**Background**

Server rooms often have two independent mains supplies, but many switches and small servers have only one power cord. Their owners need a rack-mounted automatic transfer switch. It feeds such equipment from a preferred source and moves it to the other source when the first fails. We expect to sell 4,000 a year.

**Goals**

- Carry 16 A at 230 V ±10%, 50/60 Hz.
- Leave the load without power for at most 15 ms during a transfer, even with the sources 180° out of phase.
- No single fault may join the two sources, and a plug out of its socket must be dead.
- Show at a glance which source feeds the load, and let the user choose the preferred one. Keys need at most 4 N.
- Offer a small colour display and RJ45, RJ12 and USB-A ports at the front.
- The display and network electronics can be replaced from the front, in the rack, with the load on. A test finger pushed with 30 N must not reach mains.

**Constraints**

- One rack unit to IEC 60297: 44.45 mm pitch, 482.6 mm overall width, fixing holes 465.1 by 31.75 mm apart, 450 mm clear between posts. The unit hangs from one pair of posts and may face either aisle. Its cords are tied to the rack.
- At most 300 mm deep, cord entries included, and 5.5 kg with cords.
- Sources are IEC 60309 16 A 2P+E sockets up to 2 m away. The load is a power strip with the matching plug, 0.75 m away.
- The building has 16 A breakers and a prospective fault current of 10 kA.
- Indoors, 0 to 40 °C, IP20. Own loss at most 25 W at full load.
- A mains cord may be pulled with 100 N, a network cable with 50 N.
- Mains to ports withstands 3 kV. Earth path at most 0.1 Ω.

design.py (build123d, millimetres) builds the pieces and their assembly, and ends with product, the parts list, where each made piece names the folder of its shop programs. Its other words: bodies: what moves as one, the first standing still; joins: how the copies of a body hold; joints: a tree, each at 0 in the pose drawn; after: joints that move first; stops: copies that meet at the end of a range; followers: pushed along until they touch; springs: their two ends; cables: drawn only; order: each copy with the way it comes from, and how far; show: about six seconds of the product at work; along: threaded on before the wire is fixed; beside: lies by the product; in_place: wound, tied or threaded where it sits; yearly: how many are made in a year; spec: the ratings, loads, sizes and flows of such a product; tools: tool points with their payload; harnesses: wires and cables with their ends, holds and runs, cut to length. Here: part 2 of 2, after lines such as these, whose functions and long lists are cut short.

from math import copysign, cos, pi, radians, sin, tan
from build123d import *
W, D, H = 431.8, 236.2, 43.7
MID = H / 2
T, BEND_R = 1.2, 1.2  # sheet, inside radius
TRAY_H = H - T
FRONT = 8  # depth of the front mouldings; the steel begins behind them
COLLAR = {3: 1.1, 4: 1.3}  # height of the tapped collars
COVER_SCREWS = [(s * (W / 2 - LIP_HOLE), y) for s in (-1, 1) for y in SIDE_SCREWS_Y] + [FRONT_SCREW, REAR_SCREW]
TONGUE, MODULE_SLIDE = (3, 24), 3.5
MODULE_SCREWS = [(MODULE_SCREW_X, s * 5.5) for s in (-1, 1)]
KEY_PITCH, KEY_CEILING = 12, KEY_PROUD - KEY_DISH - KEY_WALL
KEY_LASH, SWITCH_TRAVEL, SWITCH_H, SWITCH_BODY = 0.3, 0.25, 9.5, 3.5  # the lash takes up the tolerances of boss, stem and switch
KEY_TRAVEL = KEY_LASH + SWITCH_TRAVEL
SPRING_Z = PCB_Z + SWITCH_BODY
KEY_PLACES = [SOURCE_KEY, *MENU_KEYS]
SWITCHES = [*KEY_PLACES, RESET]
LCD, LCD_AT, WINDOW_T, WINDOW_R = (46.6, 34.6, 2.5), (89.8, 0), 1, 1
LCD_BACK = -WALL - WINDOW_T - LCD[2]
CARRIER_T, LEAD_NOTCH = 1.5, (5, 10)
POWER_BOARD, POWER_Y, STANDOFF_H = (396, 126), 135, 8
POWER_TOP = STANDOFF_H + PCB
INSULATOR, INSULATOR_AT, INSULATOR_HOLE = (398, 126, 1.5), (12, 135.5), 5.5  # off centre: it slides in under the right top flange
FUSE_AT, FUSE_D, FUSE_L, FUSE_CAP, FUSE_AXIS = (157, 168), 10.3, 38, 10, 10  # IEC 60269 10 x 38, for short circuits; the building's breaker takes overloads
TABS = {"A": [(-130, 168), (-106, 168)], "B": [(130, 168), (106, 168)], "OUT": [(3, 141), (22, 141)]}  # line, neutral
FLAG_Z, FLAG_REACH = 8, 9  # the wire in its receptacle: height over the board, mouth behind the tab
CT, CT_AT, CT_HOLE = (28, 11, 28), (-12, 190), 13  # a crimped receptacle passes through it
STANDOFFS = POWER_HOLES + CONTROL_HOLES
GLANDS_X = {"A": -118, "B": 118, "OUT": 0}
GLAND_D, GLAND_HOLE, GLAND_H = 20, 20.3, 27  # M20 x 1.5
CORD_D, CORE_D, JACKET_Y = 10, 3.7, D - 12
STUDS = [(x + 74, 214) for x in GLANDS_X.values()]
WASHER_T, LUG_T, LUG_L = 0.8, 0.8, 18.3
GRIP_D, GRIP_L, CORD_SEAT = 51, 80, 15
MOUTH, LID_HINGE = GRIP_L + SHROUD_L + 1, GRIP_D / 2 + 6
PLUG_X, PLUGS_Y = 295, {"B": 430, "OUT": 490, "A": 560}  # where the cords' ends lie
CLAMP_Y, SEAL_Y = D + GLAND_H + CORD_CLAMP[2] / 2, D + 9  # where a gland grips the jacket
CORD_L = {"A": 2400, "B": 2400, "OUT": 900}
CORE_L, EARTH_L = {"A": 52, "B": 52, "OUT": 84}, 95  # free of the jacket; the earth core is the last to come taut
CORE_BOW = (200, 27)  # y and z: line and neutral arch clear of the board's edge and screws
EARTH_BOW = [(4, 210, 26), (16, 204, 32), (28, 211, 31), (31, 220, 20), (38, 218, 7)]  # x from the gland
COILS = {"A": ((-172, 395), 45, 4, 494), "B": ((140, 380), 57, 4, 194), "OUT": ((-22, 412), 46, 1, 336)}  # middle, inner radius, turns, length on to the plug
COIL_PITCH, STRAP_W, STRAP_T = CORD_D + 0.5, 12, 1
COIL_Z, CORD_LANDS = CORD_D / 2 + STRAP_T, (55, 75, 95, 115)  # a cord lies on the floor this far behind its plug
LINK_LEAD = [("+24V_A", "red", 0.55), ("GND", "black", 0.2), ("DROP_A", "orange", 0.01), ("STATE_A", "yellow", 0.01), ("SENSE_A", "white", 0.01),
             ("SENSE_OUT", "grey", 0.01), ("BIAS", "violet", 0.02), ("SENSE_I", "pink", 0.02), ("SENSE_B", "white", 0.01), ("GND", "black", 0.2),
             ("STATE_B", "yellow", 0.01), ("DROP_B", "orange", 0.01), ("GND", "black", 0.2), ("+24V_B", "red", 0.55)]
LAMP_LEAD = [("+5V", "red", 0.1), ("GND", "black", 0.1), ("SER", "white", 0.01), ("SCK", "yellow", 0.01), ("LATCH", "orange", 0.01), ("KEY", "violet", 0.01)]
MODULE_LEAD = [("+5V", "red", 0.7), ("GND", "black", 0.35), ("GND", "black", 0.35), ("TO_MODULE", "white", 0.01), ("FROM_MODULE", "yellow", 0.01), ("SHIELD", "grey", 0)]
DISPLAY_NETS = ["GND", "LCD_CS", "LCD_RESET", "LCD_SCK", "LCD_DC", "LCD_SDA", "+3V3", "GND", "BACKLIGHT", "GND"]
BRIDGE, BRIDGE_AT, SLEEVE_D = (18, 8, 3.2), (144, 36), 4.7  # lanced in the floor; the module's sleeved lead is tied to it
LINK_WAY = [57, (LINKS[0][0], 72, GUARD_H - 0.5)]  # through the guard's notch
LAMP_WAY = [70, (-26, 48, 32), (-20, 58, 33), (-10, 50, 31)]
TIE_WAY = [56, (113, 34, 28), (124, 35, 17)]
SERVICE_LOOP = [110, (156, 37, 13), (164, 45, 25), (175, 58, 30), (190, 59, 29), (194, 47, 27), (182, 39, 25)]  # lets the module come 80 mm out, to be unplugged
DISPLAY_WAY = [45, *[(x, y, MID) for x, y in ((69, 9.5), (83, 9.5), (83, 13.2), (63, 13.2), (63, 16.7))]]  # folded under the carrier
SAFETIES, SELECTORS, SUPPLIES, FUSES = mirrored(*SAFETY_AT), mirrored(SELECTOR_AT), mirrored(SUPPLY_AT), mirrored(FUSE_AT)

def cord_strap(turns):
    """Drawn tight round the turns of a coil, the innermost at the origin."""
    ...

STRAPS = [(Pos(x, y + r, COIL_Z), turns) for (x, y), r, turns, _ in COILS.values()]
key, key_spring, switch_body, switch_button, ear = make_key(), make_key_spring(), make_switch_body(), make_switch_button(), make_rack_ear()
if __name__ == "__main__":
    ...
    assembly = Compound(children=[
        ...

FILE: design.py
        *[place * cord_strap(turns) for place, turns in STRAPS[:2]],  # Input cord strap
        *[place * cord_strap(turns) for place, turns in STRAPS[2:]],  # Output cord strap
        *[Pos(x, D + 30) * ear for x in (-205, -75)],  # Rack ear
    ])


def copies(name, last, first=1):
    return [f"{name}-{i}" for i in range(first, last + 1)]


def made(folder, material, finish):
    return {"folder": folder, "material": material, "finish": finish}


def bought(name, material, finish, grams, **more):
    return {"bought": name, "material": material, "finish": finish, "grams": grams, **more}


def thread(male, d, pitch, start, end):
    return [{"male": male, "d": d, "pitch": pitch, "from": [0, 0, start], "to": [0, 0, end]}]


def coil(name, strap):
    """A cord's way from its plug inward round the coil and out over the turns to its gland, and the holds in the strap."""
    (x, y), inner, turns, tail = COILS[name]
    floor = [(PLUG_X - u, PLUGS_Y[name], CORD_D / 2) for u in CORD_LANDS if u < tail / 3]
    way, rest = [tail, *floor], CORD_L[name] - tail
    for n in range(turns, 0, -1):
        length = round(2 * pi * (inner + COIL_PITCH * (n - 0.5)))
        spiral = [(inner + COIL_PITCH * (n - a / 360), radians(a)) for a in range(20, 360, 20)]
        way += [f"turn {n}", length, *[(x - r * sin(a), y + r * cos(a), COIL_Z) for r, a in spiral]]
        rest -= length
    holds = {f"turn {n}": {"by": strap, "after": strap, "at": [x, y + inner + COIL_PITCH * n, COIL_Z], "along": LEFT} for n in range(turns + 1)}
    return [*way, "turn 0", rest, (x - inner, y, COIL_Z + CORD_D)], holds


def cord(i, name, plug):
    """The jacket passes the gland. Line and neutral go on in sleeves, since they cross the board's low-voltage rim."""
    x, (stud_x, stud_y) = GLANDS_X[name], STUDS[i - 1]
    cores = [(f"L_{name}", "L", "brown", 16), (f"N_{name}", "N", "blue", 16), ("PE", "PE", "green-yellow", 0)]
    flags = {pole: {"on": f"Tab-{n}", "drawn": f"Receptacle-{n}", "after": f"Receptacle-{n}", "by": "flag 6.3", "at": [u, y + FLAG_REACH, POWER_TOP + FLAG_Z], "out": BEHIND}
             for pole, n, (u, y) in zip("LN", (2 * i - 1, 2 * i), TABS[name])}
    outside, turns = coil(name, STRAP_COPIES[i - 1])
    line, neutral = ([((x + u) / 2, *CORE_BOW)] for u, _ in TABS[name])
    if name == "OUT":  # through the current transformer
        line = [(CT_AT[0], CT_AT[1] + s * CT[1] / 2, POWER_TOP + CT[2] / 2) for s in (1, -1)]
    return {
        "name": f"Cord {name}", "after": f"Gland-{i}",
        "ends": {"plug": {"on": plug, "by": "lead", "at": [PLUG_X + CORD_SEAT, PLUGS_Y[name], GRIP_D / 2], "out": LEFT},
                 "jacket": {"by": "strip", "at": [x, JACKET_Y, MID], "along": AHEAD}, **flags,
                 "PE": {"on": f"Earth stud-{i}", "drawn": f"Earth lug-{i}", "after": f"Earth lug-{i}", "by": "ring M4", "at": [stud_x - LUG_L, stud_y, T + WASHER_T + 2], "out": LEFT}},
        "holds": turns | {hold: {"by": f"Gland-{i}", "at": [x, y, MID], "along": AHEAD} for hold, y in (("clamp", CLAMP_Y), ("seal", SEAL_Y))},
        "runs": [["plug", *outside, "clamp", round(CLAMP_Y - SEAL_Y), "seal"],
                 {"via": ["seal", round(SEAL_Y - JACKET_Y), "jacket"], "cover": "shrink"},
                 {"via": ["jacket", CORE_L[name], *line, "L"], "cover": "brown sleeve"},
                 {"via": ["jacket", CORE_L[name], *neutral, "N"], "cover": "blue sleeve"},
                 ["jacket", EARTH_L, *[(x + u, y, z) for u, y, z in EARTH_BOW], "PE"]],
        "cables": [{"kind": "3x2.5 rubber cable H05RR-F", "d": CORD_D, "from": "plug", "to": "jacket", "cores": [[net, pole, pole, colour, amps] for net, pole, colour, amps in cores]}],
        "wires": [[net, f"jacket.{pole}", f"{pole}.1", f"2.5 mm2 {colour}", amps] for net, pole, colour, amps in cores],
    }


def lead(name, ref, board, far_ref, pins, size, nets, **more):
    """Crimped JST PH housings, pin to pin from the control board. nets: those that have another name there."""
    keyed = {"keyed": KEYED} if len(pins) == len(MODULE_LEAD) else {}
    return {"name": f"{name.title()} lead", "after": "Fuse-1", **more,
            "ends": {"control": {"board": "Control board-1", "ref": ref, **keyed}, name: {"board": board, "ref": far_ref, **keyed}},
            "wires": [[f"{nets[net]}>{net}" if net in nets else net, f"control.{n}", f"{name}.{n}", f"{size} {colour}", amps] for n, (net, colour, amps) in enumerate(pins, 1)]}


def push(name, at, travel):
    return {"name": name, "type": "slide", "on": "case", "moves": name, "at": [at[0], 0, MID + at[1]], "axis": BEHIND, "range": [0, travel]}


def put(names, way, travel):
    return {"put": [names] if isinstance(names, str) else names, "from": way, "travel": travel}


ABOVE, AHEAD, BEHIND, LEFT = [0, 0, 1], [0, -1, 0], [0, 1, 0], [-1, 0, 0]
BLACK, STEEL = "#1b1b1d plastic", "galvanised steel DX51D"
KEYS = ["source", "home", "down", "select"]
BUTTONS = [f"{name} switch" for name in (*KEYS, "reset")]
ON_LED_BOARD = ["Switch body-1"]
ON_MODULE_BOARD = [*copies("Switch body", 5, 2), "Network jack-1", "Serial jack-1", "USB socket-1"]
ON_POWER_BOARD = [*copies("Safety relay", 4), *copies("Selector relay", 2), *copies("Supply module", 2), *copies("Voltage transformer", 3),
                  "Current transformer-1", *copies("Fuse clips", 2), *copies("Tab", 6)]
SWITCH = "tactile switch 6 x 6 x 9.5, surface mount, 1.6 N"
NETWORK, USB_A = "RJ45 jack 10/100 with magnetics and two LEDs, upright", "USB-A socket, upright"
STRAP, STRAP_COPIES = "hook-and-loop cable tie 12 x 150", [*copies("Input cord strap", 2), "Output cord strap-1"]
KEYED = "pin to pin, so right either way round; of the two 6-way leads only the long, braided one reaches the module"
GLAND = "cable gland M20 x 1.5 with two-screw cord clamp, cable 7 to 13 mm, nylon"
PLUG, CONNECTOR = "mains plug IEC 60309 16 A 2P+E 230 V on a 2.4 m cord 3 x 2.5 mm2", "mains connector IEC 60309 16 A 2P+E 230 V on a 0.9 m cord 3 x 2.5 mm2"

product = {
    "name": "1U rack automatic transfer switch, 230 V 16 A",
    "yearly": 4000,
    "pieces": {
        "Tray": made("tray", STEEL, "#38383b paint") | {"threads": [
            {"male": False, "d": 3, "pitch": 0.5, "from": [*at, TRAY_H], "to": [*at, TRAY_H - T - COLLAR[3]]} for at in COVER_SCREWS] + [
            {"male": False, "d": 3, "pitch": 0.5, "from": [x, FRONT, MID + v], "to": [x, FRONT + T + COLLAR[3], MID + v]} for x, v in MODULE_SCREWS]},
        "Cover": made("cover", STEEL, "#dcdde1 paint"),
        "Rack ear": made("rack_ear", "steel DC01", "#38383b paint"),
        "Insulator": made("insulator", "PC V0", "#e8e6dc plastic"),
        "Rating label": made("rating_label", "PET", "#d0d4d8 plastic"),
        "Fascia": made("fascia", "PC-ABS V0", BLACK),
        "End cap": made("end_cap", "PC-ABS V0", BLACK),
        "Module bezel": made("module_bezel", "PC-ABS V0", BLACK),
        "Display window": made("display_window", "PC V0", "#15171a clear"),
        "Display pad": made("display_pad", "foam", "black rubber"),
        "Display carrier": made("display_carrier", "PC-ABS V0", BLACK),
        "Key": made("key", "PC-ABS V0", "#83888c plastic"),
        "Key spring": made("key_spring", "stainless steel 304", "stainless steel"),
        "Path light guide": made("path_light_guide", "PC", "frosted"),
        "Status light guide": made("status_light_guide", "PC", "frosted"),
        "Power board": made("power_board", "FR4", "green"),
        "Control board": made("control_board", "FR4", "green"),
        "LED board": made("led_board", "FR4", "green"),
        "Module board": made("module_board", "FR4", "green"),
        "Serial label": bought("adhesive label 34 x 18", "PET", "white plastic", 0.1),
        "Cover screw": bought("countersunk screw M3x6 with undercut head for thin sheet, cross recess", "steel", "blackened steel", 0.4, threads=thread(True, 3, 0.5, -T, -6)),
        "Front screw": {"bought": "ISO7380 M3x5"},
        "Board screw": {"bought": "ISO7045 M3x6"},
        "Module screw": {"bought": "ISO7045 M3x6"},
        "Tapping screw": {"bought": "TAPPING 2.9x9.5"},
        "Insert": {"bought": "INSERT M3x4"},
        "Standoff": {"bought": "STANDOFF M3x8"},
        "Earth stud": {"bought": "STUD M4x12"},
        "Earth nut": {"bought": "ISO4032 M4"},
        "Toothed washer": bought("toothed lock washer DIN 6798 A M4", "steel", "zinc steel", 0.2),
        "Earth lug": bought("crimp ring terminal M4, 1.5-2.5 mm2", "copper, tinned", "tin", 0.8),
        "Switch body": bought(SWITCH, "PA6", "black plastic", 0.25),
        "Switch button": bought(SWITCH, "POM", "grey plastic", 0.1),
        "Display": bought("colour LCD display 1.8 in, 3.3 V 0.2 W, with flat lead and adhesive frame", "glass", "#101214 plastic", 8),
        "Network jack": bought(NETWORK, "PBT", "#28282a plastic", 5),
        "Jack lens": bought(NETWORK, "PC", "#c9c2b8 plastic", 0.02),
        "Serial jack": bought("RJ12 jack 6P6C, upright", "PBT", "#3c3e42 plastic", 2),
        "USB socket": bought(USB_A, "steel", "nickel", 1.5),
        "USB tongue": bought(USB_A, "PBT", "black plastic", 0.4),
        "Safety relay": bought("PCB power relay, 1 pole, 33 A 250 V, gap 1.8 mm, coil 12 V 1.4 W", "PBT", "black plastic", 23),
        "Selector relay": bought("PCB power relay T90, 1 changeover, 30 A 277 V, coil 12 V 0.9 W", "PBT", "black plastic", 28),
        "Supply module": bought("PCB power supply module, 230 V to 24 V, 20 W, isolated", "PBT", "black plastic", 59),
        "Voltage transformer": bought("PCB voltage transformer 2 mA : 2 mA, 4 kV", "PBT", "blue plastic", 13),
        "Current transformer": bought("PCB current transformer 20 A, 1000 : 1, window 13 mm", "PBT", "black plastic", 20),
        "Fuse": bought("cartridge fuse 10x38 gG 20 A 500 V, 120 kA", "ceramic", "white", 8),
        "Fuse clips": bought("pair of PCB fuse clips for 10x38, 32 A, with end stops", "phosphor bronze", "tin", 3, flexible=True),
        "Tab": bought("PCB tab terminal 6.3 x 0.8", "brass", "tin", 0.7),
        "Receptacle": bought("insulated flag receptacle terminal 6.3, 20 A, crimped, 1.5-2.5 mm2", "brass", "blue plastic", 1.3),
        "Gland": bought(GLAND, "PA6", "black plastic", 18, threads=thread(True, GLAND_D, 1.5, 0, -9)),
        "Gland locknut": bought("gland locknut M20 x 1.5, nylon", "PA6", "black plastic", 2, threads=thread(False, GLAND_D, 1.5, -T, -T - 6)),
        "Input cord strap": bought(STRAP, "PA6", "black plastic", 1, flexible=True),
        "Output cord strap": bought(STRAP, "PA6", "black plastic", 1, flexible=True),
        "Plug": bought(PLUG, "PA6", "#2a5fb4 plastic", 95),
        "Plug pin": bought(PLUG, "brass", "nickel", 6),
        "Plug earth pin": bought(PLUG, "brass", "nickel", 12),
        "Output connector": bought(CONNECTOR, "PA6", "#2a5fb4 plastic", 135),
        "Connector lid": bought(CONNECTOR, "PA6", "#2a5fb4 plastic", 10),
    },
    "bodies": {"case": ["Tray-1"], "lid": ["Connector lid-1"]}
    | {name: [f"Key-{i}"] for i, name in enumerate(KEYS, 1)}
    | {name: [f"Switch button-{i}"] for i, name in enumerate(BUTTONS, 1)},
    "joints": [
        *[push(name, at, KEY_TRAVEL) for name, at in zip(KEYS, SWITCHES)],
        *[push(name, at, SWITCH_TRAVEL) for name, at in zip(BUTTONS, SWITCHES)],
        {"name": "lid", "type": "hinge", "on": "case", "moves": "lid", "axis": ABOVE, "range": [0, 110],
         "at": [PLUG_X + MOUTH, PLUGS_Y["OUT"] + LID_HINGE, GRIP_D / 2]},
    ],
    "springs": [{"copy": f"Key spring-{i}", "from": ["case", [x, -SPRING_Z, MID + v]], "to": [name, [x, -KEY_CEILING, MID + v]]}
                for i, (name, (x, v)) in enumerate(zip(KEYS, KEY_PLACES), 1)],
    # A switch's dome keeps its button against the key's stem
    "followers": [{"joint": name, "between": [f"Switch button-{i}", f"Key-{i}"], "toward": -1} for i, name in enumerate(BUTTONS[:4], 1)],
    "stops": [
        *[{"joint": name, "at": 0, "between": [f"Key-{i}", "Module bezel-1" if i > 1 else "Fascia-1"]} for i, name in enumerate(KEYS, 1)],
        *[{"joint": name, "at": KEY_TRAVEL, "between": [f"Key-{i}", f"Switch button-{i}"]} for i, name in enumerate(KEYS, 1)],
        *[{"joint": name, "at": SWITCH_TRAVEL, "between": [f"Switch button-{i}", f"Switch body-{i}"]} for i, name in enumerate(BUTTONS, 1)],
    ],
    "joins": [
        *[[part, "Tray-1", "press"] for part in copies("Standoff", len(STANDOFFS)) + copies("Earth stud", 3)],  # clinched; their heads are not drawn
        # The inserts are knurled and melted in
        *[[part, "Fascia-1", "press"] for part in copies("Insert", 3)],
        ["End cap-1", "Tray-1", "snap"],
        *[[part, "LED board-1", "solder"] for part in ON_LED_BOARD],
        *[[part, "Module board-1", "solder"] for part in ON_MODULE_BOARD],
        *[[part, "Power board-1", "solder"] for part in ON_POWER_BOARD],
        *[[f"Fuse-{i}", f"Fuse clips-{i}", "snap"] for i in (1, 2)],
        *[[f"Receptacle-{i}", f"Tab-{i}", "press"] for i in range(1, 7)],  # sprung push-on contacts
        ["Display-1", "Display window-1", "glue"],
        ["Display pad-1", "Display carrier-1", "glue"],  # self-adhesive
        ["Insulator-1", "Tray-1", "rests"],  # captive on the standoffs, under the board
        ["Rating label-1", "Cover-1", "glue"],
        ["Serial label-1", "Rating label-1", "glue"],
    ],
    "harnesses": [
        cord(1, "A", "Plug-1"), cord(2, "B", "Plug-2"), cord(3, "OUT", "Output connector-1"),
        lead("link", "J1", "Power board-1", "J7", LINK_LEAD, "AWG26", {}, runs=[{"via": ["control", *LINK_WAY, "link"], "cover": "bonded"}]),
        lead("lamp", "J2", "LED board-1", "J1", LAMP_LEAD, "AWG26", {"+5V": "+5V_LAMPS"}, runs=[["control", *LAMP_WAY, "lamp"]]),
        # The tie takes the pull as the module is drawn out; the braid guards the wires from the bay's edges
        lead("module", "J3", "Module board-1", "J1", MODULE_LEAD, "AWG24", {"+5V": "+5V_MODULE", "SHIELD": "GND"},
             holds={"tie": {"tie": "Tray-1", "at": [*BRIDGE_AT, T + BRIDGE[2] + SLEEVE_D / 2], "along": [1, 0, 0]}},
             runs=[{"via": ["control", *TIE_WAY, "tie", *SERVICE_LOOP, "module"], "cover": "braid"}]),
        {"name": "Display lead", "after": "@carrier",
         "ends": {"display": {"on": "Display-1", "by": "lead", "at": [LCD_AT[0] - (LCD[0] - LEAD_NOTCH[0]) / 2, -LCD_BACK, MID], "out": BEHIND, "row": [0, 0, -1], "pitch": 0.5},
                  "module": {"board": "Module board-1", "ref": "J2"}},
         "runs": [{"via": ["display", *DISPLAY_WAY, "module"], "dressed": True}],
         "cables": [{"kind": "FFC 10-way 0.5 pitch", "from": "display", "to": "module",
                     "cores": [[net, str(n), str(n), "white", 0.01 if net.startswith("LCD") else 0.04] for n, net in enumerate(DISPLAY_NETS, 1)]}]},
    ],
    "order": [
        {"put": ["Tray-1"]},
        put(copies("Standoff", len(STANDOFFS)) + copies("Earth stud", 3), [0, 0, -1], 20),
        {"group": "fascia", "steps": [
            {"put": ["Fascia-1"]},
            put([*copies("Insert", 3), "Key-1", "Path light guide-1"], BEHIND, 30),
            put("Key spring-1", BEHIND, 30),
            {"group": "lamps", "steps": [{"put": ["LED board-1"]}, put(["Switch body-1", "Switch button-1"], AHEAD, 20)]},
            put("@lamps", BEHIND, 30),
            put(copies("Tapping screw", 4), BEHIND, 20)]},
        put("@fascia", AHEAD, 40),
        {"put": copies("Front screw", 3), "path": [[0, 40, 0], [0, 0, 40]]},
        {"put": ["Insulator-1"], "path": [[0, 0, STANDOFF_H - 1], [-INSULATOR_AT[0], 0, 0], [0, 0, 50]]},
        {"group": "power", "steps": [{"put": ["Power board-1"]}, put(ON_POWER_BOARD, ABOVE, 30)]},
        put("@power", ABOVE, 50),
        put("Control board-1", ABOVE, 50),
        put(copies("Board screw", len(STANDOFFS)), ABOVE, 50),
        # Each cord is fed through its gland, sleeved and crimped on the bench; its terminals pass the wall and the locknut one by one
        {"group": "cord A", "steps": [{"put": ["Plug-1", "Plug earth pin-1", *copies("Plug pin", 2)]}]},
        put("@cord A", ABOVE, 60),
        {"group": "cord B", "steps": [{"put": ["Plug-2", "Plug earth pin-2", *copies("Plug pin", 4, 3)]}]},
        put("@cord B", ABOVE, 60),
        put(["Output connector-1", "Connector lid-1"], ABOVE, 60),
        put(copies("Gland", 3), BEHIND, 20),
        put(copies("Gland locknut", 3), AHEAD, 15),
        put(copies("Toothed washer", 3), ABOVE, 50),
        put(copies("Earth lug", 3), ABOVE, 50),
        put(copies("Toothed washer", 6, 4), ABOVE, 50),
        put(copies("Earth nut", 3), ABOVE, 50),
        put(copies("Receptacle", 6), ABOVE, 40),  # the output's line first passes through the current transformer
        put(copies("Fuse", 2), ABOVE, 40),
        put("Cover-1", ABOVE, 20),  # the module's lead is left hanging out of the bay
        put(copies("Cover screw", 8), ABOVE, 15),
        {"group": "module", "steps": [
            {"put": ["Module bezel-1"]},
            put(["Display window-1", *copies("Key", 4, 2), "Status light guide-1"], BEHIND, 30),
            put(["Display-1", *copies("Key spring", 4, 2)], BEHIND, 30),
            {"group": "carrier", "steps": [{"put": ["Display carrier-1"]}, put("Display pad-1", AHEAD, 10)]},
            put("@carrier", BEHIND, 30),
            {"group": "processor", "steps": [
                {"put": ["Module board-1"]},
                *[put([f"Switch body-{i}", f"Switch button-{i}"], AHEAD, 20) for i in range(2, 6)],
                put(["Network jack-1", *copies("Jack lens", 2)], AHEAD, 20),
                put("Serial jack-1", AHEAD, 20),
                put(["USB socket-1", "USB tongue-1"], AHEAD, 20)]},
            put("@processor", BEHIND, 30),
            put(copies("Tapping screw", 9, 5), BEHIND, 20)]},
        {"put": ["@module"], "path": [[MODULE_SLIDE, 0, 0], [0, -40, 0]]},
        put(copies("Module screw", 2), AHEAD, 20),
        put("End cap-1", AHEAD, 20),
        put("Rating label-1", ABOVE, 10),
        put("Serial label-1", ABOVE, 10),
        {"put": STRAP_COPIES, "in_place": "wound"},
        put(copies("Rack ear", 2), ABOVE, 50),
    ],
    "beside": copies("Rack ear", 2),  # packed loose with eight M4 x 6 screws, which are not drawn
    "show": [{"light": True, "seconds": 1}] + [{"move": {name: at}, "seconds": 0.6} for name in KEYS for at in (KEY_TRAVEL, 0)],
    "spec": {
        "volts": 230, "amps": 16, "hz": 50, "ka": 10, "watts_lost": 20, "cooling": "AN", "ip": 20, "grams": 4250,
        "loads": [{"on": "Gland-3", "newtons": 100, "way": BEHIND}, {"on": "Network jack-1", "newtons": 50, "way": AHEAD}],  # a pull on a cord, and on a network cable
        # Lift the end cap, undo two screws, and take the module by its ear: a little to the right, then ahead. The load stays on
        "swap": {"pull": AHEAD, "grip": "Module bezel-1", "release": "screws", "live": True, "tools": True},
        "mates": [
            ["Plug-1", "CEE 16 3 plug"], ["Plug-2", "CEE 16 3 plug"], ["Output connector-1", "CEE 16 3 socket"],
            *[["Tray-1", "gland hole M20", [x, D, MID], BEHIND] for x in GLANDS_X.values()],
            ["Gland-1", "gland M20"], ["Fuse-1", "fuse 10x38"], ["Fuse clips-1", "holder 10x38", [*FUSES[0], POWER_TOP + FUSE_AXIS], [1, 0, 0]],
        ],
    },
}
